Subject: Hand shear for small sheet-metal shops

Hello,

We sell to small ductwork and repair shops that cut sheet every day but have no room, power supply or budget for a motor guillotine. We would like you to design a floor-standing hand-lever shear for them. We expect to sell about 1,000 a year. It is a mid-priced tool: it must last, but cost matters.

It has to cut mild steel up to 1.5 mm thick, in panels up to 850 mm wide, in one stroke. One person works it, pulling with no more than 550 N. The cut edge should not need filing. Typical use is up to 100 cuts a day in a dry, unheated workshop.

The machine must fit a wall bay 1.6 m long and 450 mm deep through its whole stroke, under a duct 2.0 m above the floor. The sheet should lie between 650 and 850 mm above the floor, level with our customers' tables. Two people carry it in, so it may weigh 65 kg at most. Floors are concrete, and the shops use M10 floor anchors.

Two points on safety. The lever must stay where it is let go, at any height. It must also be possible to secure the machine when nobody is using it.

Customers regrind their own blades, so blades must come off and go back with ordinary hand tools, and be set again without special gauges.

Regards,
Product manager, workshop tools

---

**What the sheet asks of the hand**

I start with the cutting force. In mild steel the edges sink about 30% into the sheet before the rest cracks, so only a short length is being sheared at any moment: 0.3 × 1.5 mm divided by the tangent of the angle at which the edges cross. At 7° that length is 3.7 mm, and 3.7 × 1.5 mm × 345 MPa gives 1,900 N. At 22.6° it is only 560 N. The crossing angle therefore decides the machine.

The simplest layout is one lever on one pivot, with a straight edge. Suppose its line passes 70 mm from the pivot, as the lower edge's line does. At the end of an 850 mm panel the edges then cross at 9.5°, which means 1,390 N at 0.84 m. Even with the longest lever the bay allows, about 1.42 m to the grip, the hand must pull over 800 N. Moving the edge's line further from the pivot opens the far end, but makes the near end so steep that it pushes the sheet out.

A convex upper edge solves this. With a radius of 1,308 mm, the edges cross at 31° at the very heel, 7° near x = 170 mm, 12° at mid-length and 23° at the far end, with x measured from the pivot end of the lower edge. The force falls as its lever grows, so the torque stays near 550 N m over the outer half. With the blades' rubbing I allow 590 N m. The middle of the grip is 1,256 mm from the pivot, so the hand pulls about 470 N. Links or gears would shorten the lever, but add joints that this force doesn't call for.

I make the lower edge 1,000 mm long. An 850 mm panel can then lie from about x = 100 to 950, clear of the steep heel. The swing is 51.2°, just enough for the edges to pass each other at the far end.

**Keeping two long edges together**

The sheet pushes the blades apart with about a fifth of the cutting force, some 112 N at the far end. The arm is 20 mm plate, on average about 100 mm deep. Taken as a plain cantilever, it bends about 2.6 mm under that push. A 1.5 mm sheet would fold into such a gap.

I could make the arm much stiffer, but it has to be lifted by hand. Instead I set the blades like scissors. The lower blade's far end stands 3.3 mm toward the arm, so the arm must spring aside to pass and presses edge on edge. Bending it 3.15 mm takes about 135 N, a little more than the sheet's push.

A bent cantilever lags behind a straight line: at half length it has moved only 5/16 of its end travel, about 1.0 mm, while the lower blade there stands 1.65 mm over. So the upper blade's face is ground 0.6 mm hollow, which with 0.15 mm of gap at the heel just clears. By calculation the gap where the edges cross shrinks from 0.2 mm at the heel to nothing near x = 120 mm, and from there the edges touch. This is still to be tested.

Both blades are D2 tool steel, hardened to about 58 HRC and ground. Each has eight screws. The lower one has 10 mm holes for M8 screws, so it shifts 1 mm each way for setting. The upper one sits in a 5 mm rebate of the arm, whose shoulder takes the cutting thrust.

**A lever that stays put**

I estimate the lever's weight moment at 51 N m raised and 96 N m closed. A counterweight at the end of the bay, 0.3 m behind the pivot, would need 33 kg and break the mass limit. I use friction.

A coil spring of 18 mm wire, compressed from 103 to 88 mm, clamps the arm's hub with 17.2 kN between two oiled cast-iron rims, 74 to 94 mm across. At friction 0.1 they hold 17,200 × 0.1 × 0.0422 m × 2 faces = 145 N m. The front rim is a cover fixed to the beam, which also sets the plane of the upper blade. The rear rim is a thrust washer keyed to the shaft, so neither spring nor nuts are dragged round.

The shaft is 25 mm C45, with a collar in the beam's web and a housing in front. Housing and cover sandwich the web, so the spring's pull closes on itself. In the cut, a bronze bush in the arm carries up to 1,900 N over 25 × 18 mm, or 4.2 MPa.

The stroke ends on a lug behind the web, which stands in a notch of the arm's tail. Both shoulders of the notch meet it, so no blade strikes a stop. A full pull puts about 550 N × 1,256 mm / 67.5 mm = 10.2 kN on the lug, and about 10.6 kN on the bush, or 24 MPa, with the lever at rest. A bought indexing plunger in the tail drops into a blind hole in the web, with one hole for the raised lever and one for the closed. Anyone could draw a plain plunger, so this one has a key lock in its knob. A small block on the beam's end gives the arm's heel a side support beyond the rims.

**Beam and legs**

A closed box section would hide the shaft's front nuts. A channel with its flanges forward leaves them open to a spanner and gives a flat rear face where the offcuts fall. It is 132 mm high because the web must reach down to the lug and the lower locking hole, which end about 70 mm under the pivot. The pivot lies 70 mm under the edge: half the housing, a 9 mm flange and a 12 mm blade already take 63.5 mm. The edge overhangs the web by 2 mm at the heel and 5 mm at the far end, so the cutting force runs almost straight down into it.

Two splayed frames of 40 × 20 × 3 tube carry the beam, on 400 mm feet with 11 mm holes for the M10 anchors. The anchors are needed. A 200 N pull along the beam at the raised grip, 1.75 m up, gives 350 N m, while the machine's weight holds it down with only about 300 N m.

**Making a thousand a year**

At this volume I want stock sections and machined parts, with little tooling. The beam is sawn channel, though not of a standard size, so the section must be ordered specially. Its straps and lug are welded on before the seats are milled, so that welding can't distort them. Legs are mitre-sawn tube, welded in a jig. The arm is plasma-cut, and its rebate and front hub pad are milled in one set-up, because together they place the blade. The upper blade is laser-cut, its bevel turned and its hollow milled before hardening. Most pivot parts are turned. Only the rubber grip needs a mould. Screws, nuts, keys, pins and plunger are bought.

**Putting it together**

The coated beam is bolted to the legs. The cover is pinned to the web, the shaft goes in from behind, and the housing, washer and two nuts close it from the front. Lower blade and stop block follow. The arm, already carrying bush, upper blade, handle and plunger, slides onto the shaft. Then come key, thrust washer, spring, cap and two nuts, drawn up to 88 mm. Setting the lower blade and a test cut finish the job.

**Check against the brief**

- 1.5 mm sheet, 850 mm wide, one stroke: the edges cross from about x = 12 to 1,000 mm, so the width is met; the cut itself is to be tested.
- Pull up to 550 N: about 470 N calculated, perhaps 530 N with the brake's friction and the lever's weight; to be tested, as friction of 0.13 in the brake instead of 0.1 would add another 44 / 1.256 = 35 N, and the rear nuts would have to be slackened.
- Edge without filing: to be tested. The gap is widest at the very heel, about 0.2 mm.
- 100 cuts a day: to be tested. The pivot is an open plain bearing and wants oil daily. For the unheated shop, the brake's friction has still to be measured with cold oil, and the bare blades must be kept oiled against rust.
- Bay 1.6 m by 450 mm: met, with 1,430 mm over the whole swing and 400 mm.
- Under 2.0 m: met, just under 1,800 mm raised.
- Sheet height 650 to 850 mm: met, 750 mm.
- Mass up to 65 kg: about 57 kg without the hold-down bar; to be checked with it.
- M10 anchors: met, four holes.
- Lever stays put: to be tested. Near the closed end the brake has 145 N m against 96, half as much again as the weight asks. A spring of 16 mm wire, clamping with 11.6 kN, would hold only 98 N m, with hardly any margin; the stiffer one adds 47 / 1.256 = 37 N to the pull. Each further millimetre on the rear nuts adds about 9.7 N m, at the cost of a heavier pull.
- Secured when idle: not shown yet. The pin catches the lever raised or closed, and can't be drawn without the key. But a 550 N pull on the locked lever, with the brake left out, puts 550 × 1,256 / 66 = 10.5 kN on the 8 mm pin. That is 208 MPa in shear, close to where plain C45 yields. Pin and hole must be checked for this load before release, and a thicker pin chosen if either gives. The key lock costs somewhat more than a plain plunger.
- Blades removed and set with hand tools: to be tested. All their screws take hex keys, but the upper blade's heel stands behind the lower blade and the beam's flange even with the lever raised. The lower blade must come off first, and the upper one is then tilted out. The setting is judged by a test cut.
- Blades reground by the customer: not shown. The upper blade's hollow face and curved bevel need a grinding method that a small shop can follow. The lower blade's top can lose only 0.5 mm before the screw heads stand proud, so more regrinding there needs deeper wells.
- Mid-priced: not costed. The parts, the special channel above all, have to be priced, and the buyer asked for a target.

I accept some weak spots. Lifting the closed lever takes (96 + 145) / 1.256 = 192 N, and up to about 222 N with the blades rubbing. The model that follows has no guard and no hold-down. Where the edges cross at more than about 17°, beyond x = 750 and at the heel, they push the sheet outward and the user must hold it. That can cost a finger, so I don't accept it. Safe cutting is missed until a hold-down bar along the feed side clamps the sheet and closes the front of the edges to fingers, and the machine can't be released without it. Its clamping force, clamp and fixings have still to be worked out. The bar needs a clamp of its own, since the lever's pull has only some 20 N to spare, must come off to free the lower blade's screws, and must keep within the 8 kg left under the mass limit.

design.py (build123d, millimetres) builds the pieces and their assembly, and ends with product, the parts list, where each made piece names the folder of its shop programs. Its other words: bodies: what moves as one, the first standing still; joins: how the copies of a body hold; joints: a tree, each at 0 in the pose drawn; after: joints that move first; holds_by: the pair that keeps a setting, or hand, or load; stops: copies that meet at the end of a range; followers: pushed along until they touch; springs: their two ends; order: each copy with the way it comes from, and how far; show: about six seconds of the product at work; stands: false if it is held, hung or bolted down; mounted: what a wall, door or bench holds; flexes: a piece that bends as the hinge; yearly: how many are made in a year; spec: the ratings, loads, sizes and flows of such a product.

FILE: design.py
"""Hand-lever guillotine shear on a stand: 1000 mm blade, for mild steel to 1.5 mm."""
from math import acos, atan2, cos, degrees, radians, sin, tan

from build123d import *


UP = (Align.CENTER, Align.CENTER, Align.MIN)


def polar(length, angle):
    return Vector(length, 0).rotate(Axis.Z, angle)


def bearing(v):
    return degrees(atan2(v.Y, v.X))


def corner(a, b, c):
    """The angle between the sides a and b of a triangle."""
    return degrees(acos((a * a + b * b - c * c) / (2 * a * b)))


# Screw holes. Countersunk heads lie SUNK under their face.
M6, M8, M10, M16 = 6, 8, 10, 16
CLEAR = {M6: 6.6, M8: 8.4, M10: 11, M16: 17}
SUNK = 0.3
SINK = {M6: 14, M10: 23}
RELIEF_D, RELIEF_W, ROOT_R = 13, 4, 0.5  # reliefs of the M16 threads
NUT_H, LOCK_NUT_H, WASHER_T = 14.8, 8, {M8: 1.6, M10: 2}

# Lower blade: its edge runs along x from 0, at y = 0; the tips of its screws come out under the flange
EDGE_Z = 750
LOWER_L, LOWER_W, LOWER_T = 1000, 35, 12
LOWER_WEDGE = 85
WELL_D = 22
WELL_DEPTH, WELL_R, SET_HOLE = 6.5, 1, 10  # the blade shifts 1 each way on its M8 screws, to set the gap
BLADE_SCREWS, LOWER_PITCH, LOWER_SCREW_Y = 8, 127, -20
LOWER_XS = [LOWER_L / 2 + LOWER_PITCH * (i - (BLADE_SCREWS - 1) / 2) for i in range(BLADE_SCREWS)]

# The blades are set like scissors: the upper one is ground hollow, and the lower one's far end stands SET toward the arm.
# The arm springs aside as it closes and presses edge on edge as hard as the rated sheet pushes them apart.
GAP, HOLLOW, SET = 0.15, 0.6, 3.3  # GAP is at the heel
SKEW = degrees(SET / LOWER_L)

# Beam
BEAM_L, BEAM_H, BEAM_W, BEAM_WALL = 1053, 132, 53, 10
TAPER_W, TAPER_H = 28, 5.5  # the flanges thin toward their toes
SKIM = 1  # milled off the top flange
SPOT, SPOT_D, PAD_D = 0.5, 88, 104  # seats on the web: for the housing, and for the cover
WEB_Y = -2  # the lower edge overhangs the web
PLUG, PLUG_L = Vector(983, EDGE_Z - 26), 12  # screw at the far end of the web; flush at the rear, where offcuts fall
BEAM_X, BEAM_TOP = LOWER_L - BEAM_L, EDGE_Z - LOWER_T
BEAM_Z = BEAM_TOP - BEAM_H

# Stand
LEG_XS, LEG_Y = (78, 903), WEB_Y - BEAM_W / 2
BAR_L, BAR_W, BAR_T, BAR_HOLES = 190, 40, 10, 160
TUBE_W, TUBE_H, TUBE_WALL, TUBE_R = 40, 20, 3, 3.5
FOOT_L, ANCHORS = 400, 370  # floor anchors M10, clearance holes to ISO 273
SPLAY, TOP_SPAN = 10, 112
RISE = BEAM_Z - 2 * BAR_T - TUBE_H
UPRIGHT_L, FOOT_SPAN = RISE / cos(radians(SPLAY)), TOP_SPAN + 2 * RISE * tan(radians(SPLAY))
VENT = 6  # under each upright

# Stop block, at the beam's end: a side stop for the arm's heel, so that a push on the handle can't lever the hub off its seat
BLOCK_W, BLOCK_H, BLOCK_L = 16, 12, 45
BLOCK_SCREWS, BLOCK_GAP, HEEL_GAP = (20.5, 36.5), 0.25, 1  # screws, from its rear end; play to the arm and to the blade
BLOCK_X = BEAM_X + BLOCK_W / 2

# Upper blade and arm: measured from the pivot, with the arm raised
PIVOT = Vector(10, EDGE_Z - 70)
ARC = Vector(-679, 1187)  # centre of the cutting edge
EDGE_R, UPPER_W, UPPER_SPAN, UPPER_PITCH, UPPER_CORNER = 1308, 36, 44, 5.66, 3
UPPER_T, UPPER_WEDGE = 9.6, 80
SEAT_R, SCREW_R, ARM_R = EDGE_R - UPPER_W, EDGE_R - UPPER_W / 2, EDGE_R - 3
HEEL_A = bearing(Vector(BEAM_X + BLOCK_W + HEEL_GAP, BEAM_TOP + BLOCK_H) - PIVOT - ARC)
CHORD = 2 * EDGE_R * sin(radians(UPPER_SPAN / 2))
MID_A, TIP_A = HEEL_A + UPPER_SPAN / 2, HEEL_A + UPPER_SPAN
UPPER_AS = [UPPER_PITCH * (i - (BLADE_SCREWS - 1) / 2) for i in range(BLADE_SCREWS)]
HEEL, HEEL_R, BACK_R, BACK_FROM, BACK_TO = Vector(-21, 78), 108, 1400, -60, -23.3
CHIN_A, BLEND_R = 248, 40
LOBE_R, THROAT_R = 47, 8  # the throat runs back past the blade's heel, and takes the offcut's end
TAIL_R, TAIL_FROM, TAIL_TO = 82, 220, 325  # under the pivot
ARM_T, REBATE, REBATE_CORNER, REBATE_PAST, PAD = 20, 5, 4, 0.07, 1
ARM_FRONT = GAP + UPPER_T - REBATE
ARM_BACK, BLOCK_Y = ARM_FRONT + ARM_T, ARM_FRONT - BLOCK_GAP

# Swing stop: a lug behind the web, in a notch of the arm's tail whose shoulders end the stroke both ways
SWING = 51.2
STOP_A, STOP_R, STOP_W, STOP_H = 232, 67.5, 25, 20
NOTCH_R, NOTCH_CORNER = 50, 5

# Handle: measured along its axis from the open end of the head
HANDLE, HANDLE_A = Vector(571, 897), 61
TONGUE_L, TONGUE_W, TONGUE_T, NECK, HUMP = 68, 36, ARM_T - REBATE, (-10, -18), (-60, 23)
HEAD_D, HEAD_L, CONE_L, CONE_D, FLATS, FLAT_L = 40, 100, 7, 22, 34, 60
SLOT_W, HANDLE_SCREWS, ROD_SOCKET = TONGUE_T + 0.2, (15, 50), 18
ROD_D, GRIP_D, GRIP_L, GRIP_ROUND = 18, 26, 107, 2
ROD_L, GRIP_END, GRIP_BORE = 142, 4, 17.2  # the grip is stretched over the rod

# Pivot
FLANGE_D, FLANGE_T, BOSS_D, HOUSING_L, HOUSING_ROUND = 85, 24, 52, 40, 2
BOLT_R, BOLT_AS = 33, (0, 120, 240)
DISC_D, DISC_T = 54, 6
PIN_D, PIN_L, PIN_AS = 6, 16, (60, 180)  # spring pins through cover and web
BORE, PLAY, COLLAR_D, COLLAR_T = 25, 0.04, 34, 16  # the collar is seated in the web
UNDERCUT_D, UNDERCUT_W = 24.4, 2
KEY_W, KEY_H, KEY_L, KEYSEAT, KEYWAY = 8, 7, 22, 4, 3.3  # keys to DIN 6885, with their depths in shaft and hub
KEYWAY_W = KEY_W + 0.06  # D10: the hubs slide over their keys
BUSH_D, BUSH_PRESS, BUSH_L = 32, 0.05, ARM_T - 2 * PAD
BUSH_BORE = BORE + BUSH_PRESS  # it closes to the nominal bore when the bush is pressed in
OIL_W, OIL_DEPTH = 3, 1  # groove that leads oil to the pad and the bush

# The spring clamps the hub between the rims of cover and thrust washer with 17.2 kN.
# Oiled (friction 0.1), they hold 145 N m: the arm stays wherever it is let go.
RIM_D, RECESS_D, RECESS = 2 * LOBE_R, 74, 0.5
COVER_BORE, THRUST_BORE, THRUST_T, THRUST_L = COLLAR_D + 0.5, BORE + 0.06, 12, 24
WIRE, SPRING_D, COILS, SPRING_L, SPRING_FREE = 18, 90, 2.5, 88, 103
SPIGOT_D, CAP_T, CAP_L = SPRING_D - 2 * WIRE - 1, 8, 14  # spigots centre both ends of the spring
HOUSING_Y, COVER_Y, THRUST_Y = WEB_Y - BEAM_WALL + SPOT, WEB_Y - SPOT, ARM_BACK - PAD
COVER_T, SPRING_Y = ARM_FRONT + PAD - COVER_Y, THRUST_Y + THRUST_T
SEAT_L, FRONT_L = HOUSING_L - 1, 71  # the shaft, from the collar's front face
JOURNAL_L, REAR_L = 118, 170  # its rear end
KEYS = (-SEAT_L / 2, THRUST_Y - HOUSING_Y + THRUST_L / 2 + RECESS)  # they keep shaft and thrust washer from turning
CENTRE_D = 5  # centre holes

# Lock for the idle shear: an indexing plunger with a key lock in the tail, with a blind hole in the web for the raised arm and one for the closed arm
LOCK_R, LOCK_A, LOCK_PITCH, LOCK_D, LOCK_STROKE = 66, 315, 1.5, 8, 8
LOCK_L, LOCK_HEX, LOCK_HEX_H, KNOB_D, KNOB_H, CATCH_D = 26, 19, 8, 31, 24, 9
KEYHOLE = 8, 2, 12  # half of its length lies in the knob


def on_handle(along, across=0):
    return HANDLE + Vector(along, across).rotate(Axis.Z, HANDLE_A)


BOLTS, PINS = [polar(BOLT_R, a) for a in BOLT_AS], [polar(BOLT_R, a) for a in PIN_AS]
LOCK, CATCHES = polar(LOCK_R, LOCK_A), [polar(LOCK_R, LOCK_A - a) for a in (0, SWING)]
ARM_SCREWS = [ARC + polar(SCREW_R, MID_A + a) for a in UPPER_AS]
TONGUE_HOLES = [on_handle(s) for s in HANDLE_SCREWS]
TONGUE_STEP = [on_handle(s, side * TONGUE_W) for s, side in ((-1, -1), (HEAD_L, -1), (HEAD_L, 1), (-1, 1))]
TOE_Y = WEB_Y - BEAM_W
TAPERS = [[(TOE_Y, z), (TOE_Y + TAPER_W, z), (TOE_Y, z + way * TAPER_H)][::way] for z, way in ((BEAM_WALL, -1), (BEAM_H + SKIM - BEAM_WALL, 1))]
FLANGE_HOLES = {M8: [tuple(Vector(x, LOWER_SCREW_Y).rotate(Axis.Z, SKEW))[:2] for x in LOWER_XS], M6: [(BLOCK_X, BLOCK_Y - s) for s in BLOCK_SCREWS]}


def make_beam():
    """A channel, with its flanges to the front; z = 0 is its underside."""
    with BuildPart() as beam:
        with BuildSketch(Plane.YZ.offset(BEAM_X)):
            with Locations((WEB_Y, 0)):
                Rectangle(BEAM_W, BEAM_H, align=(Align.MAX, Align.MIN))
            with Locations((WEB_Y - BEAM_WALL, BEAM_WALL)):
                Rectangle(BEAM_W, BEAM_H + SKIM - 2 * BEAM_WALL, align=(Align.MAX, Align.MIN), mode=Mode.SUBTRACT)
            for taper in TAPERS:
                Polygon(taper, align=None, mode=Mode.SUBTRACT)
        extrude(amount=BEAM_L)
        for d, places in FLANGE_HOLES.items():
            with Locations([(x, y, BEAM_H) for x, y in places]):
                Hole(d / 2, BEAM_WALL)
        web = Plane((PIVOT.X, WEB_Y - BEAM_WALL / 2, PIVOT.Y - BEAM_Z), (1, 0, 0), (0, -1, 0))
        for side, places, d, depth in ((1, [(0, 0)], SPOT_D, SPOT), (-1, [(0, 0)], PAD_D, SPOT), (-1, CATCHES, CATCH_D, LOCK_STROKE)):
            with Locations(web.offset(side * BEAM_WALL / 2)), Locations(places):
                Cylinder(d / 2, 2 * depth, mode=Mode.SUBTRACT)
        with BuildSketch(web):
            for d, places in ((COLLAR_D, [(0, 0)]), (CLEAR[M6], BOLTS), (PIN_D, PINS), (M10, [PLUG - PIVOT])):
                with Locations(places):
                    Circle(d / 2)
        extrude(amount=BEAM_WALL, both=True, mode=Mode.SUBTRACT)
    return beam.part


def flat_bar(hole):
    with BuildPart() as bar:
        Box(BAR_W, BAR_L, BAR_T, align=UP)
        with GridLocations(0, BAR_HOLES, 1, 2):
            Hole(hole / 2)
    return bar.part


def make_strap():
    return flat_bar(CLEAR[M10])


def make_top_bar():
    return flat_bar(M10)


def tube_section():
    with BuildSketch() as section:
        RectangleRounded(TUBE_W, TUBE_H, TUBE_R)
        RectangleRounded(TUBE_W - 2 * TUBE_WALL, TUBE_H - 2 * TUBE_WALL, TUBE_R - TUBE_WALL, mode=Mode.SUBTRACT)
    return section.sketch


def make_upright():
    with BuildPart() as upright:
        extrude(tube_section(), UPRIGHT_L / 2 + TUBE_H, both=True)
        for end, keep in ((-1, Keep.TOP), (1, Keep.BOTTOM)):
            split(bisect_by=Plane.XY.rotated((SPLAY, 0, 0)).offset(end * RISE / 2), keep=keep)
    return upright.part


def make_foot():
    with BuildPart() as foot:
        extrude(Plane.XZ * tube_section(), FOOT_L / 2, both=True)
        with GridLocations(0, ANCHORS, 1, 2):
            Hole(CLEAR[M10] / 2)
        with Locations((0, 0, TUBE_H / 2)), GridLocations(0, FOOT_SPAN, 1, 2):
            Hole(VENT / 2, TUBE_H / 2)
    return foot.part


def make_lower_blade():
    """Its rear face falls away under the edge."""
    with BuildPart() as blade:
        with BuildSketch(Plane.YZ):
            Polygon((-LOWER_W, 0), (-LOWER_T / tan(radians(LOWER_WEDGE)), 0), (0, LOWER_T), (-LOWER_W, LOWER_T), align=None)
        extrude(amount=LOWER_L)
        with Locations([(x, LOWER_SCREW_Y, LOWER_T) for x in LOWER_XS]):
            CounterBoreHole(SET_HOLE / 2, WELL_D / 2, WELL_DEPTH)
        fillet(blade.edges().filter_by(GeomType.CIRCLE).group_by(SortBy.RADIUS)[-1].group_by(Axis.Z)[0], WELL_R)
    return blade.part


def face_at(y):
    """The upper blade's thickness, at y from its middle."""
    return UPPER_T - HOLLOW * (1 - (2 * y / CHORD) ** 2)


def bevel_at(z):
    return EDGE_R - (UPPER_T - z) / tan(radians(UPPER_WEDGE))


SEATS = [p + (0, 0, face_at(p.Y)) for p in (polar(SCREW_R, a) for a in UPPER_AS)]


def make_upper_blade():
    """An arc about the origin, bevelled behind the edge; the face that shears is on top."""
    with BuildPart() as blade:
        with BuildSketch(Plane.XZ.rotated((0, 0, -UPPER_SPAN / 2))):
            Polygon((SEAT_R, 0), (bevel_at(0), 0), (bevel_at(UPPER_T + 1), UPPER_T + 1), (SEAT_R, UPPER_T + 1), align=None)
        revolve(axis=Axis.Z, revolution_arc=UPPER_SPAN)
        fillet(blade.edges().filter_by(Axis.Z), UPPER_CORNER)
        with BuildSketch(Plane.YZ):
            with BuildLine():
                hollow = Spline([(y, face_at(y)) for y in (-CHORD, 0, CHORD)])
                Line(hollow @ 0, hollow @ 1)
            make_face()
        extrude(amount=2 * EDGE_R, both=True, mode=Mode.SUBTRACT)
        with Locations([p + (0, 0, 1) for p in SEATS]):
            CounterSinkHole(CLEAR[M10] / 2, SINK[M10] / 2 + 1, counter_sink_angle=90)
    return blade.part


def arm_outline():
    back = HEEL - polar(BACK_R + HEEL_R, BACK_FROM)
    throat = polar(LOBE_R + THROAT_R, bearing(ARC) + corner(ARC.length, LOBE_R + THROAT_R, ARM_R + THROAT_R))
    crown, chin = back + polar(BACK_R, BACK_FROM), HEEL + polar(HEEL_R, CHIN_A)
    tail = [polar(TAIL_R, a) for a in (TAIL_FROM, TAIL_TO)]
    lobe = [polar(LOBE_R, a) for a in (TAIL_TO + degrees(acos(LOBE_R / TAIL_R)), bearing(throat))]
    start = ARC + polar(ARM_R, bearing(throat - ARC))
    tip = [ARC + polar(ARM_R, TIP_A), on_handle(*NECK), on_handle(TONGUE_L, -TONGUE_W / 2), on_handle(TONGUE_L, TONGUE_W / 2),
           on_handle(0, TONGUE_W / 2), on_handle(*HUMP), back + polar(BACK_R, BACK_TO)]
    with BuildSketch() as outline:
        with BuildLine():
            RadiusArc(crown, chin, -HEEL_R)
            Line(chin, tail[0])
            RadiusArc(*tail, -TAIL_R)
            Line(tail[1], lobe[0])
            RadiusArc(*lobe, -LOBE_R)
            ThreePointArc(lobe[1], throat - (THROAT_R, 0), start)
            RadiusArc(start, tip[0], -ARM_R)
            Polyline(tip)
            RadiusArc(tip[-1], crown, BACK_R)
        make_face()
        fillet([outline.vertices().sort_by_distance(tip[i])[0] for i in (1, 5)], BLEND_R)
    return outline.face()


def stop_notch():
    """The room that the swing stop sweeps through the arm's tail."""
    shoulders = [[Vector(r, side * STOP_W / 2).rotate(Axis.Z, a) for r in (NOTCH_R / 2, 1.1 * TAIL_R)] for side, a in ((-1, STOP_A), (1, STOP_A + SWING))]
    with BuildSketch() as notch:
        Polygon(*shoulders[0], polar(1.4 * TAIL_R, STOP_A + SWING / 2), *shoulders[1][::-1], align=None)
        Circle(NOTCH_R, mode=Mode.SUBTRACT)
        fillet(notch.vertices().sort_by_distance((0, 0))[:2], NOTCH_CORNER)
    return notch.face()


def make_arm():
    """The pivot is the origin; the face that carries the blade is on top."""
    with BuildPart() as arm:
        extrude(arm_outline(), ARM_T, dir=(0, 0, 1))
        extrude(stop_notch(), ARM_T, dir=(0, 0, 1), mode=Mode.SUBTRACT)
        with BuildSketch(Plane.XY.offset(ARM_T)) as rebate:
            with BuildLine():
                ends = [[ARC + polar(r, a) for r in (SEAT_R, EDGE_R + REBATE_CORNER)] for a in (HEEL_A - REBATE_PAST, TIP_A + REBATE_PAST)]
                RadiusArc(ends[0][0], ends[1][0], -SEAT_R)
                RadiusArc(ends[0][1], ends[1][1], -EDGE_R - REBATE_CORNER)
                Line(ends[0]), Line(ends[1])
            make_face()
            fillet(rebate.vertices(), REBATE_CORNER)
            Polygon(TONGUE_STEP, align=None)
        extrude(amount=-REBATE, mode=Mode.SUBTRACT)
        with Locations((0, 0, 0), (0, 0, ARM_T)):
            Cylinder(PAD_D / 2, 2 * PAD, mode=Mode.SUBTRACT)
        for d, places in ((BUSH_D, [(0, 0)]), (M10, ARM_SCREWS), (M16, [LOCK]), (CLEAR[M8], TONGUE_HOLES)):
            with Locations(places):
                Hole(d / 2)
    return arm.part


def keyway():
    with BuildSketch() as section:
        Rectangle(BORE / 2 + KEYWAY, KEYWAY_W, align=(Align.MIN, Align.CENTER))
    return section.sketch


def make_housing():
    with BuildPart() as housing:
        Cylinder(FLANGE_D / 2, FLANGE_T, align=UP)
        Cylinder(BOSS_D / 2, HOUSING_L, align=UP)
        fillet(housing.edges().filter_by(GeomType.CIRCLE).group_by(Axis.Z)[1], HOUSING_ROUND)
        Hole(BORE / 2)
        with Locations(BOLTS):
            Hole(M6 / 2)
        extrude(keyway(), HOUSING_L, mode=Mode.SUBTRACT)
    return housing.part


def make_cover():
    """The arm bears on the rim of its top face; y points down the machine."""
    with BuildPart() as cover:
        Cylinder(RIM_D / 2, COVER_T, align=UP)
        with Locations((0, 0, COVER_T)):
            CounterBoreHole(COVER_BORE / 2, RECESS_D / 2, RECESS)
            Box(OIL_W, RIM_D, OIL_DEPTH, align=(Align.CENTER, Align.MAX, Align.MAX), mode=Mode.SUBTRACT)
        with Locations([(p.X, -p.Y, COVER_T) for p in BOLTS]):
            CounterSinkHole(CLEAR[M6] / 2, SINK[M6] / 2, counter_sink_angle=90)
        with Locations([(p.X, -p.Y) for p in PINS]):
            Hole(PIN_D / 2)
    return cover.part


def make_thrust_washer():
    """The rim of its underside bears on the arm; y points down the machine."""
    with BuildPart() as washer:
        Cylinder(RIM_D / 2, THRUST_T, align=UP)
        Cylinder(SPIGOT_D / 2, THRUST_L, align=UP)
        Cylinder(RECESS_D / 2, RECESS, align=UP, mode=Mode.SUBTRACT)
        Hole(THRUST_BORE / 2)
        extrude(keyway(), THRUST_L, mode=Mode.SUBTRACT)
        with Locations((0, -RIM_D / 2)):
            Box(OIL_W, RIM_D - RECESS_D + 2 * OIL_W, 2 * RECESS, mode=Mode.SUBTRACT)
    return washer.part


def make_spring_cap():
    with BuildPart() as cap:
        Cylinder(SPRING_D / 2, CAP_T, align=UP)
        with Locations((0, 0, CAP_T - CAP_L)):
            Cylinder(SPIGOT_D / 2, CAP_L, align=UP)
        Hole(CLEAR[M16] / 2)
    return cap.part


def edge_at(turned, d, z):
    return turned.edges().filter_by(GeomType.CIRCLE).sort_by_distance((0, d / 2, z))[0]


def threaded_end(shoulder, tip):
    """Half the section of an M16 end: relief, thread and chamfer."""
    way, r, root = (1 if tip > shoulder else -1), M16 / 2, RELIEF_D / 2
    return [(root, shoulder), (root, shoulder + way * RELIEF_W), (r, shoulder + way * RELIEF_W), (r, tip - way * (r - root)), (root, tip)]


def parallel_key():
    with BuildPart() as key:
        with BuildSketch():
            SlotOverall(KEY_L, KEY_W)
        extrude(amount=KEY_H)
    return key.part


def key_place(z):
    return Location((BORE / 2 - KEYSEAT, 0, z), (0, 90, 0))


def make_shaft():
    def side(collar, shoulder, tip):
        way, r, cut = (1 if tip > shoulder else -1), (BORE - PLAY) / 2, UNDERCUT_D / 2
        return [((COLLAR_D - PLAY) / 2, collar), (cut, collar), (cut, collar + way * (UNDERCUT_W - ROOT_R)), (r, collar + way * UNDERCUT_W),
                (r, shoulder - way), (r - 1, shoulder), *threaded_end(shoulder, tip), (CENTRE_D / 2, tip), (0, tip - way * CENTRE_D / 2 / tan(radians(30)))]

    with BuildPart() as shaft:
        with BuildSketch(Plane.XZ):
            Polygon(*side(0, -SEAT_L, -FRONT_L)[::-1], *side(COLLAR_T, JOURNAL_L, REAR_L), align=None)
        revolve(axis=Axis.Z)
        undercuts = [edge_at(shaft, UNDERCUT_D, z) for z in (0, COLLAR_T)]
        fillet(undercuts + [edge_at(shaft, RELIEF_D, z) for z in (-SEAT_L - RELIEF_W, -SEAT_L, JOURNAL_L, JOURNAL_L + RELIEF_W)], ROOT_R)
        for z in KEYS:
            with Locations(key_place(z)):
                add(parallel_key(), mode=Mode.SUBTRACT)
    return shaft.part


def make_bush():
    with BuildPart() as bush:
        Cylinder((BUSH_D + BUSH_PRESS) / 2, BUSH_L, align=UP)
        chamfer(bush.edges().sort_by(Axis.Z)[-1], 0.5)
        Hole(BUSH_BORE / 2)
    return bush.part


def ring(outer, inner, height):
    with BuildPart() as part:
        Cylinder(outer / 2, height, align=UP)
        Hole(inner / 2)
    return part.part


def make_spring():
    return ring(SPRING_D, SPRING_D - 2 * WIRE, SPRING_L)


def make_pivot_washer():
    return ring(DISC_D, CLEAR[M16], DISC_T)


def make_stop_block():
    """Its rear end, at y = 0, overhangs the beam and faces the arm."""
    with BuildPart() as block:
        Box(BLOCK_W, BLOCK_L, BLOCK_H, align=(Align.CENTER, Align.MAX, Align.MIN))
        with Locations([(0, -s, BLOCK_H) for s in BLOCK_SCREWS]):
            CounterSinkHole(CLEAR[M6] / 2, SINK[M6] / 2, counter_sink_angle=90)
    return block.part


def make_swing_stop():
    with BuildPart() as stop:
        Box(STOP_W, STOP_W, STOP_H, align=UP)
    return stop.part


def make_handle_head():
    """A fork along z; its screws go in from +y and are threaded in the other cheek."""
    with BuildPart() as head:
        Cylinder(HEAD_D / 2, HEAD_L - CONE_L, align=UP)
        with Locations((0, 0, HEAD_L - CONE_L)):
            Cone(HEAD_D / 2, CONE_D / 2, CONE_L, align=UP)
        with GridLocations(0, FLATS + HEAD_D, 1, 2):
            Box(HEAD_D, HEAD_D, FLAT_L, align=UP, mode=Mode.SUBTRACT)
        with BuildSketch(Plane.YZ):
            SlotCenterToCenter(2 * TONGUE_L, SLOT_W, rotation=90)
        extrude(amount=HEAD_D, both=True, mode=Mode.SUBTRACT)
        with Locations([Location((0, FLATS / 2, s), (-90, 0, 0)) for s in HANDLE_SCREWS]):
            CounterBoreHole(M8 / 2, CLEAR[M8] / 2, FLATS / 2)
        with Locations((0, 0, HEAD_L)):
            Hole(ROD_D / 2, ROD_SOCKET)
    return head.part


def make_handle_rod():
    with BuildPart() as rod:
        Cylinder(ROD_D / 2, ROD_SOCKET + ROD_L, align=UP)
        chamfer(rod.edges().filter_by(GeomType.CIRCLE), 1)
    return rod.part


def make_grip():
    with BuildPart() as grip:
        Cylinder(GRIP_D / 2, GRIP_L, align=UP)
        fillet(grip.edges().sort_by(Axis.Z)[-1], GRIP_ROUND)
        Cylinder(GRIP_BORE / 2, GRIP_L - GRIP_END, align=UP, mode=Mode.SUBTRACT)
    return grip.part


def socket_screw(d, length, head, key, kind="cap"):
    """A cap screw to ISO 4762, a sunk one to ISO 10642, a button one to ISO 7380, or a set screw to ISO 4026."""
    high = {"cap": d, "sunk": 0, "button": 0.55 * d, "set": 0}[kind]
    with BuildPart() as screw:
        with Locations((0, 0, -length)):
            Cylinder(d / 2, length, align=UP)
        chamfer(screw.edges().sort_by(Axis.Z)[0], d / 16)
        if high:
            Cylinder(head / 2, high, align=UP)
            chamfer(screw.edges().sort_by(Axis.Z)[-1], d / 10 if kind == "cap" else 0.4 * d)
        elif kind == "sunk":
            Cone(d / 2, head / 2, (head - d) / 2, align=(Align.CENTER, Align.CENTER, Align.MAX))
        with BuildSketch(Plane.XY.offset(high)):
            RegularPolygon(key / 2, 6, major_radius=False)
        extrude(amount=-0.4 * d, mode=Mode.SUBTRACT)
    return screw.part


def hex_nut(height, flats=24):
    with BuildPart() as nut:
        Cylinder(0.6 * flats, height, align=UP)
        chamfer(nut.edges().filter_by(GeomType.CIRCLE), 0.1 * flats)
        with BuildSketch():
            RegularPolygon(flats / 2, 6, major_radius=False)
        extrude(amount=height, mode=Mode.INTERSECT)
        Hole(M16 / 2)
    return nut.part


def plunger_body():
    """Its hexagon stands on z = 0, and its thread points to -z."""
    with BuildPart() as body:
        with BuildSketch():
            RegularPolygon(LOCK_HEX / 2, 6, major_radius=False)
        extrude(amount=LOCK_HEX_H)
        with Locations((0, 0, -LOCK_L)):
            Cylinder(M16 / 2, LOCK_L, align=UP)
        Hole(LOCK_D / 2 + PLAY)
    return body.part


def plunger_pin():
    """Pin and knob, as its spring holds them; unlocked, pulled and turned a quarter, the knob rests with the pin drawn in."""
    with BuildPart() as pin:
        with Locations((0, 0, -LOCK_L - LOCK_STROKE)):
            Cylinder(LOCK_D / 2, LOCK_STROKE + LOCK_L + LOCK_HEX_H, align=UP)
        with Locations((0, 0, LOCK_HEX_H)):
            Cylinder(LOCK_HEX / 2, KNOB_H, align=UP)
        with Locations((0, 0, LOCK_HEX_H + KNOB_H - LOCK_D)):
            Cylinder(KNOB_D / 2, LOCK_D, align=UP)
        chamfer(pin.edges().group_by(Axis.Z)[0] + pin.edges().group_by(Axis.Z)[-1], 1)
        with Locations((0, 0, LOCK_HEX_H + KNOB_H)):
            Box(*KEYHOLE, mode=Mode.SUBTRACT)
    return pin.part


def spot(y, p=Vector()):
    """The point at depth y that lies at p from the pivot."""
    return [PIVOT.X + p.X, y, PIVOT.Y + p.Y]


def to_front(y, p=Vector()):
    return Location(spot(y, p), (90, 0, 0))


def to_rear(y, p=Vector()):
    return Location(spot(y, p), (-90, 0, 0))


if __name__ == "__main__":
    strap, top_bar, upright, foot = make_strap(), make_top_bar(), make_upright(), make_foot()
    lower_screw, upper_screw = socket_screw(M8, 20, 14, 5, "button"), socket_screw(M10, 20, 22.4, 6, "sunk")
    cover_screw, block_screw = socket_screw(M6, 35, 13.44, 4, "sunk"), socket_screw(M6, 20, 13.44, 4, "sunk")
    leg_screw, handle_screw = socket_screw(M10, 25, 16, 8), socket_screw(M8, 35, 13, 6)
    nut, lock_nut, pin, key = hex_nut(NUT_H), hex_nut(LOCK_NUT_H), ring(PIN_D, 0.6 * PIN_D, PIN_L), parallel_key()
    washer, blade_washer = ring(20, 10.5, WASHER_T[M10]), ring(16, 8.4, WASHER_T[M8])
    leg_holes = [(x, LEG_Y + side * BAR_HOLES / 2) for x in LEG_XS for side in (-1, 1)]
    leaning = Location((0, -(TOP_SPAN + FOOT_SPAN) / 4, TUBE_H + RISE / 2), (-SPLAY, 0, 0))
    nut_seats = to_front(HOUSING_Y - HOUSING_L - DISC_T), to_rear(SPRING_Y + SPRING_L + CAP_T)
    blade = to_front(GAP + UPPER_T, ARC) * Rot(0, 0, MID_A)
    handle_y = ARM_BACK - TONGUE_T / 2
    handle = Pos(spot(handle_y, HANDLE)) * Rot(0, 90 - HANDLE_A, 0)
    assembly = Compound(children=[
        Pos(0, 0, BEAM_Z) * make_beam(),  # Beam-1
        *[Pos(x, LEG_Y, BEAM_Z - BAR_T) * strap for x in LEG_XS],  # Strap
        *[Pos(x, LEG_Y, BEAM_Z - 2 * BAR_T) * top_bar for x in LEG_XS],  # Top bar
        *[Pos(x, LEG_Y) * Rot(0, 0, a) * leaning * upright for x in LEG_XS for a in (0, 180)],  # Upright
        *[Pos(x, LEG_Y, TUBE_H / 2) * foot for x in LEG_XS],  # Foot
        *[Pos(x, y, BEAM_Z) * washer for x, y in leg_holes],  # Leg washer
        *[Pos(x, y, BEAM_Z + WASHER_T[M10]) * leg_screw for x, y in leg_holes],  # Leg screw
        Pos(0, 0, BEAM_TOP) * Rot(0, 0, SKEW) * make_lower_blade(),  # Lower blade-1
        *[Pos(x, y, EDGE_Z - WELL_DEPTH) * blade_washer for x, y in FLANGE_HOLES[M8]],  # Blade washer
        *[Pos(x, y, EDGE_Z - WELL_DEPTH + WASHER_T[M8]) * lower_screw for x, y in FLANGE_HOLES[M8]],  # Lower blade screw
        Pos(BLOCK_X, BLOCK_Y, BEAM_TOP) * make_stop_block(),  # Stop block-1
        *[Pos(x, y, BEAM_TOP + BLOCK_H - SUNK) * block_screw for x, y in FLANGE_HOLES[M6]],  # Block screw
        to_front(WEB_Y + STOP_H, polar(STOP_R, STOP_A)) * Rot(0, 0, STOP_A) * make_swing_stop(),  # Swing stop-1
        to_rear(WEB_Y, PLUG - PIVOT) * socket_screw(M10, PLUG_L, M10, 5, "set"),  # Plug screw-1
        to_front(HOUSING_Y) * make_housing(),  # Housing-1
        to_rear(COVER_Y) * make_cover(),  # Cover-1
        *[to_rear(COVER_Y + COVER_T - SUNK, p) * cover_screw for p in BOLTS],  # Cover screw
        *[to_rear(HOUSING_Y, p) * pin for p in PINS],  # Spring pin
        to_rear(HOUSING_Y) * make_shaft(),  # Shaft-1
        *[to_rear(HOUSING_Y) * key_place(z) * key for z in KEYS],  # Key
        to_front(HOUSING_Y - HOUSING_L) * make_pivot_washer(),  # Pivot washer-1
        *[seat * nut for seat in nut_seats],  # Pivot nut
        *[seat * Pos(0, 0, NUT_H) * lock_nut for seat in nut_seats],  # Lock nut
        to_rear(THRUST_Y) * make_thrust_washer(),  # Thrust washer-1
        to_rear(SPRING_Y + SPRING_L) * make_spring_cap(),  # Spring cap-1
        to_rear(SPRING_Y) * make_spring(),  # Spring-1
        to_front(ARM_BACK) * make_arm(),  # Arm-1
        to_front(THRUST_Y) * make_bush(),  # Bush-1
        blade * make_upper_blade(),  # Upper blade-1
        *[blade * Pos(p - (0, 0, SUNK)) * upper_screw for p in SEATS],  # Upper blade screw
        to_rear(ARM_BACK, LOCK) * plunger_body(),  # Lock body-1
        to_rear(ARM_BACK, LOCK) * plunger_pin(),  # Lock pin-1
        handle * make_handle_head(),  # Handle head-1
        *[to_rear(handle_y + FLATS / 2, p) * handle_screw for p in TONGUE_HOLES],  # Handle screw
        handle * Pos(0, 0, HEAD_L - ROD_SOCKET) * make_handle_rod(),  # Handle rod-1
        handle * Pos(0, 0, HEAD_L + ROD_L + GRIP_END - GRIP_L) * make_grip(),  # Grip-1
    ])


def made(name, material, finish, **more):
    return {name: {"folder": name.lower().replace(" ", "_"), "material": material, "finish": finish, **more}}


def thread(male, d, pitch, start, end):
    return {"male": male, "d": d, "pitch": pitch, "from": list(start), "to": list(end)}


def copies(name, count):
    return [f"{name}-{i + 1}" for i in range(count)]


def put(way, travel, *names):
    return {"put": list(names), "from": list(way), "travel": travel}


STEEL, STRONG, BLUE, BLACK = "mild steel S235", "structural steel S355", "#0a23b4 paint", "blackened steel"
ABOVE, BELOW, FRONT, REAR, RIGHT = (0, 0, 1), (0, 0, -1), (0, -1, 0), (0, 1, 0), (1, 0, 0)
ALONG = (cos(radians(HANDLE_A)), 0, sin(radians(HANDLE_A)))
PLUNGER = {"bought": "indexing plunger with rest position and key lock, M16x1.5, pin 8", "material": "steel C45", "finish": BLACK}

product = {
    "name": "Hand-lever guillotine shear on stand, 1000 mm",
    "yearly": 1000,
    "pieces": {
        **made("Beam", STEEL, BLUE), **made("Strap", STEEL, BLUE), **made("Top bar", STEEL, BLUE), **made("Swing stop", STRONG, BLUE),
        **made("Upright", STEEL, BLUE), **made("Foot", STEEL, BLUE), **made("Housing", STEEL, BLUE),
        **made("Lower blade", "tool steel D2", "steel"), **made("Upper blade", "tool steel D2", "steel"),
        **made("Arm", STRONG, "#2c2c2f paint"), **made("Bush", "bronze CuSn12", "bronze"),
        **made("Cover", "cast iron", "cast iron"), **made("Thrust washer", "cast iron", "cast iron"),
        **made("Shaft", "steel C45", BLACK), **made("Spring", "spring steel", BLACK),
        **made("Pivot washer", "steel C45", BLACK), **made("Spring cap", "steel C45", BLACK), **made("Stop block", "steel C45", BLACK),
        **made("Handle head", STRONG, BLACK), **made("Handle rod", STRONG, BLACK), **made("Grip", "rubber NBR", "black rubber"),
        **{name: {"bought": size, "finish": BLACK} for name, size in {
            "Lower blade screw": "ISO7380 M8x20", "Upper blade screw": "ISO10642 M10x20", "Cover screw": "ISO10642 M6x35",
            "Block screw": "ISO10642 M6x20", "Leg screw": "ISO4762 M10x25", "Handle screw": "ISO4762 M8x35",
            "Plug screw": "ISO4026 M10x12", "Blade washer": "ISO7089 M8", "Pivot nut": "ISO4032 M16", "Lock nut": "ISO4035 M16"}.items()},
        "Leg washer": {"bought": "ISO7089 M10"},
        "Spring pin": {"bought": "slotted spring pin ISO 8752 6 x 16", "material": "spring steel", "finish": BLACK, "grams": 2},
        "Key": {"bought": "parallel key DIN 6885 A 8 x 7 x 22", "material": "steel C45", "finish": "steel", "grams": 9},
        "Lock body": {**PLUNGER, "grams": 45, "threads": [thread(True, M16, LOCK_PITCH, (0, 0, 0), (0, 0, -LOCK_L))]},
        "Lock pin": {**PLUNGER, "grams": 35},
    },
    "bodies": {"frame": ["Beam-1"], "hub": ["Bush-1"], "brake": ["Thrust washer-1"], "lock": ["Lock pin-1"],
               "arm": ["Arm-1", "Upper blade-1", *copies("Upper blade screw", BLADE_SCREWS), "Lock body-1",
                       "Handle head-1", *copies("Handle screw", 2), "Handle rod-1", "Grip-1"]},
    "joins": [
        *[[piece, "Beam-1", "weld"] for piece in (*copies("Strap", 2), "Swing stop-1")],  # MIG fillets, as on the legs and the handle
        *[[f"Upright-{i + 1}", f"{bar}-{i // 2 + 1}", "weld"] for i in range(4) for bar in ("Foot", "Top bar")],
        ["Handle rod-1", "Handle head-1", "weld"],
        *[[pin, "Beam-1", "press"] for pin in copies("Spring pin", 2)], ["Bush-1", "Arm-1", "press"], ["Grip-1", "Handle rod-1", "press"],
    ],
    "joints": [
        {"name": "cut", "type": "hinge", "on": "frame", "moves": "hub", "at": spot(ARM_FRONT + ARM_T / 2), "axis": REAR, "range": [0, SWING],
         "after": {"lock": LOCK_STROKE}, "holds_by": ["Thrust washer-1", "Arm-1"]},
        {"name": "spring aside", "type": "hinge", "on": "hub", "moves": "arm", "at": spot(ARM_FRONT + PAD, polar(-LOBE_R, SWING)),
         "axis": (-sin(radians(SWING)), 0, cos(radians(SWING))), "range": [0, 0.3], "flexes": "Arm-1"},
        {"name": "brake", "type": "slide", "on": "frame", "moves": "brake", "at": spot(THRUST_Y), "axis": REAR, "range": [0, 0.5]},
        {"name": "lock", "type": "slide", "on": "arm", "moves": "lock", "at": spot(ARM_BACK, LOCK), "axis": REAR, "range": [0, LOCK_STROKE],
         "holds_by": ["Lock pin-1", "Lock body-1"]},
    ],
    "stops": [{"joint": "cut", "at": at, "between": ["Arm-1", "Swing stop-1"]} for at in (0, SWING)],
    "followers": [{"joint": "spring aside", "between": ["Upper blade-1", "Lower blade-1"], "toward": -1},
                  {"joint": "brake", "between": ["Thrust washer-1", "Arm-1"], "toward": -1}],
    "springs": [{"copy": "Spring-1", "from": ["brake", spot(SPRING_Y)], "to": ["frame", spot(SPRING_Y + SPRING_L)]}],
    "order": [
        *[{"group": f"leg {i}", "steps": [
            {"put": [f"Foot-{i}"]}, put(ABOVE, 30, f"Upright-{2 * i - 1}", f"Upright-{2 * i}"), put(ABOVE, 30, f"Top bar-{i}")]} for i in (1, 2)],
        {"group": "beam", "steps": [{"put": ["Beam-1"]}, put(BELOW, 30, *copies("Strap", 2)), put(REAR, 30, "Swing stop-1")]},
        {"put": ["@beam"]}, put(BELOW, 30, "@leg 1"), put(BELOW, 30, "@leg 2"),
        put(ABOVE, 30, *copies("Leg washer", 4)), put(ABOVE, 40, *copies("Leg screw", 4)),
        {"group": "shaft", "steps": [{"put": ["Shaft-1"]}, put(RIGHT, 10, "Key-1")]},
        put(REAR, 30, "Cover-1"), put(REAR, 40, *copies("Spring pin", 2)), put(REAR, 100, "@shaft"),
        put(FRONT, 80, "Housing-1"), put(REAR, 50, *copies("Cover screw", 3)),
        put(FRONT, 40, "Pivot washer-1"), put(FRONT, 40, "Pivot nut-1"), put(FRONT, 30, "Lock nut-1"),
        put(ABOVE, 30, "Lower blade-1"), put(ABOVE, 30, *copies("Blade washer", BLADE_SCREWS)),
        put(ABOVE, 40, *copies("Lower blade screw", BLADE_SCREWS)),
        put(ABOVE, 30, "Stop block-1"), put(ABOVE, 30, *copies("Block screw", 2)), put(REAR, 30, "Plug screw-1"),
        {"group": "handle", "steps": [{"put": ["Handle head-1"]}, put(ALONG, 40, "Handle rod-1"), put(ALONG, 120, "Grip-1")]},
        {"group": "lever", "steps": [
            {"put": ["Arm-1"]}, put(REAR, 30, "Bush-1"), put(FRONT, 30, "Upper blade-1"), put(FRONT, 40, *copies("Upper blade screw", BLADE_SCREWS)),
            put(ALONG, 80, "@handle"), put(REAR, 50, *copies("Handle screw", 2)), put(REAR, 50, "Lock body-1", "Lock pin-1")]},
        put(REAR, 180, "@lever"), put(RIGHT, 10, "Key-2"), put(REAR, 150, "Thrust washer-1"),
        put(REAR, 140, "Spring-1"), put(REAR, 50, "Spring cap-1"), put(REAR, 40, "Pivot nut-2"), put(REAR, 30, "Lock nut-2"),
    ],
    "show": [{"move": {"lock": LOCK_STROKE}, "seconds": 0.6}, {"move": {"cut": SWING}, "seconds": 2.8},
             {"move": {"cut": 0}, "seconds": 2}, {"move": {"lock": 0}, "seconds": 0.6}],
    "stands": False, "mounted": copies("Foot", 2),  # anchored to the floor: a pull on the raised handle would tip it
    "spec": {
        "size": [None, FOOT_L, None], "grams": 56600,
        "mates": [[foot, f"holes {ANCHORS}"] for foot in copies("Foot", 2)],
        "work": [{"drive": "cut", "by": "arm", "out": "cut", "travel": 51, "newtons": 590000}],  # N mm: the most, in 1.5 mm mild steel
        "loads": [{"joint": "cut", "newtons": 500},
                  # The force on the blades is greatest at x = 180, where the edges cross at 7 degrees
                  {"on": "Lower blade-1", "newtons": 1900, "way": [0, -0.2, -1], "at": [180, 0, EDGE_Z]}],
    },
}
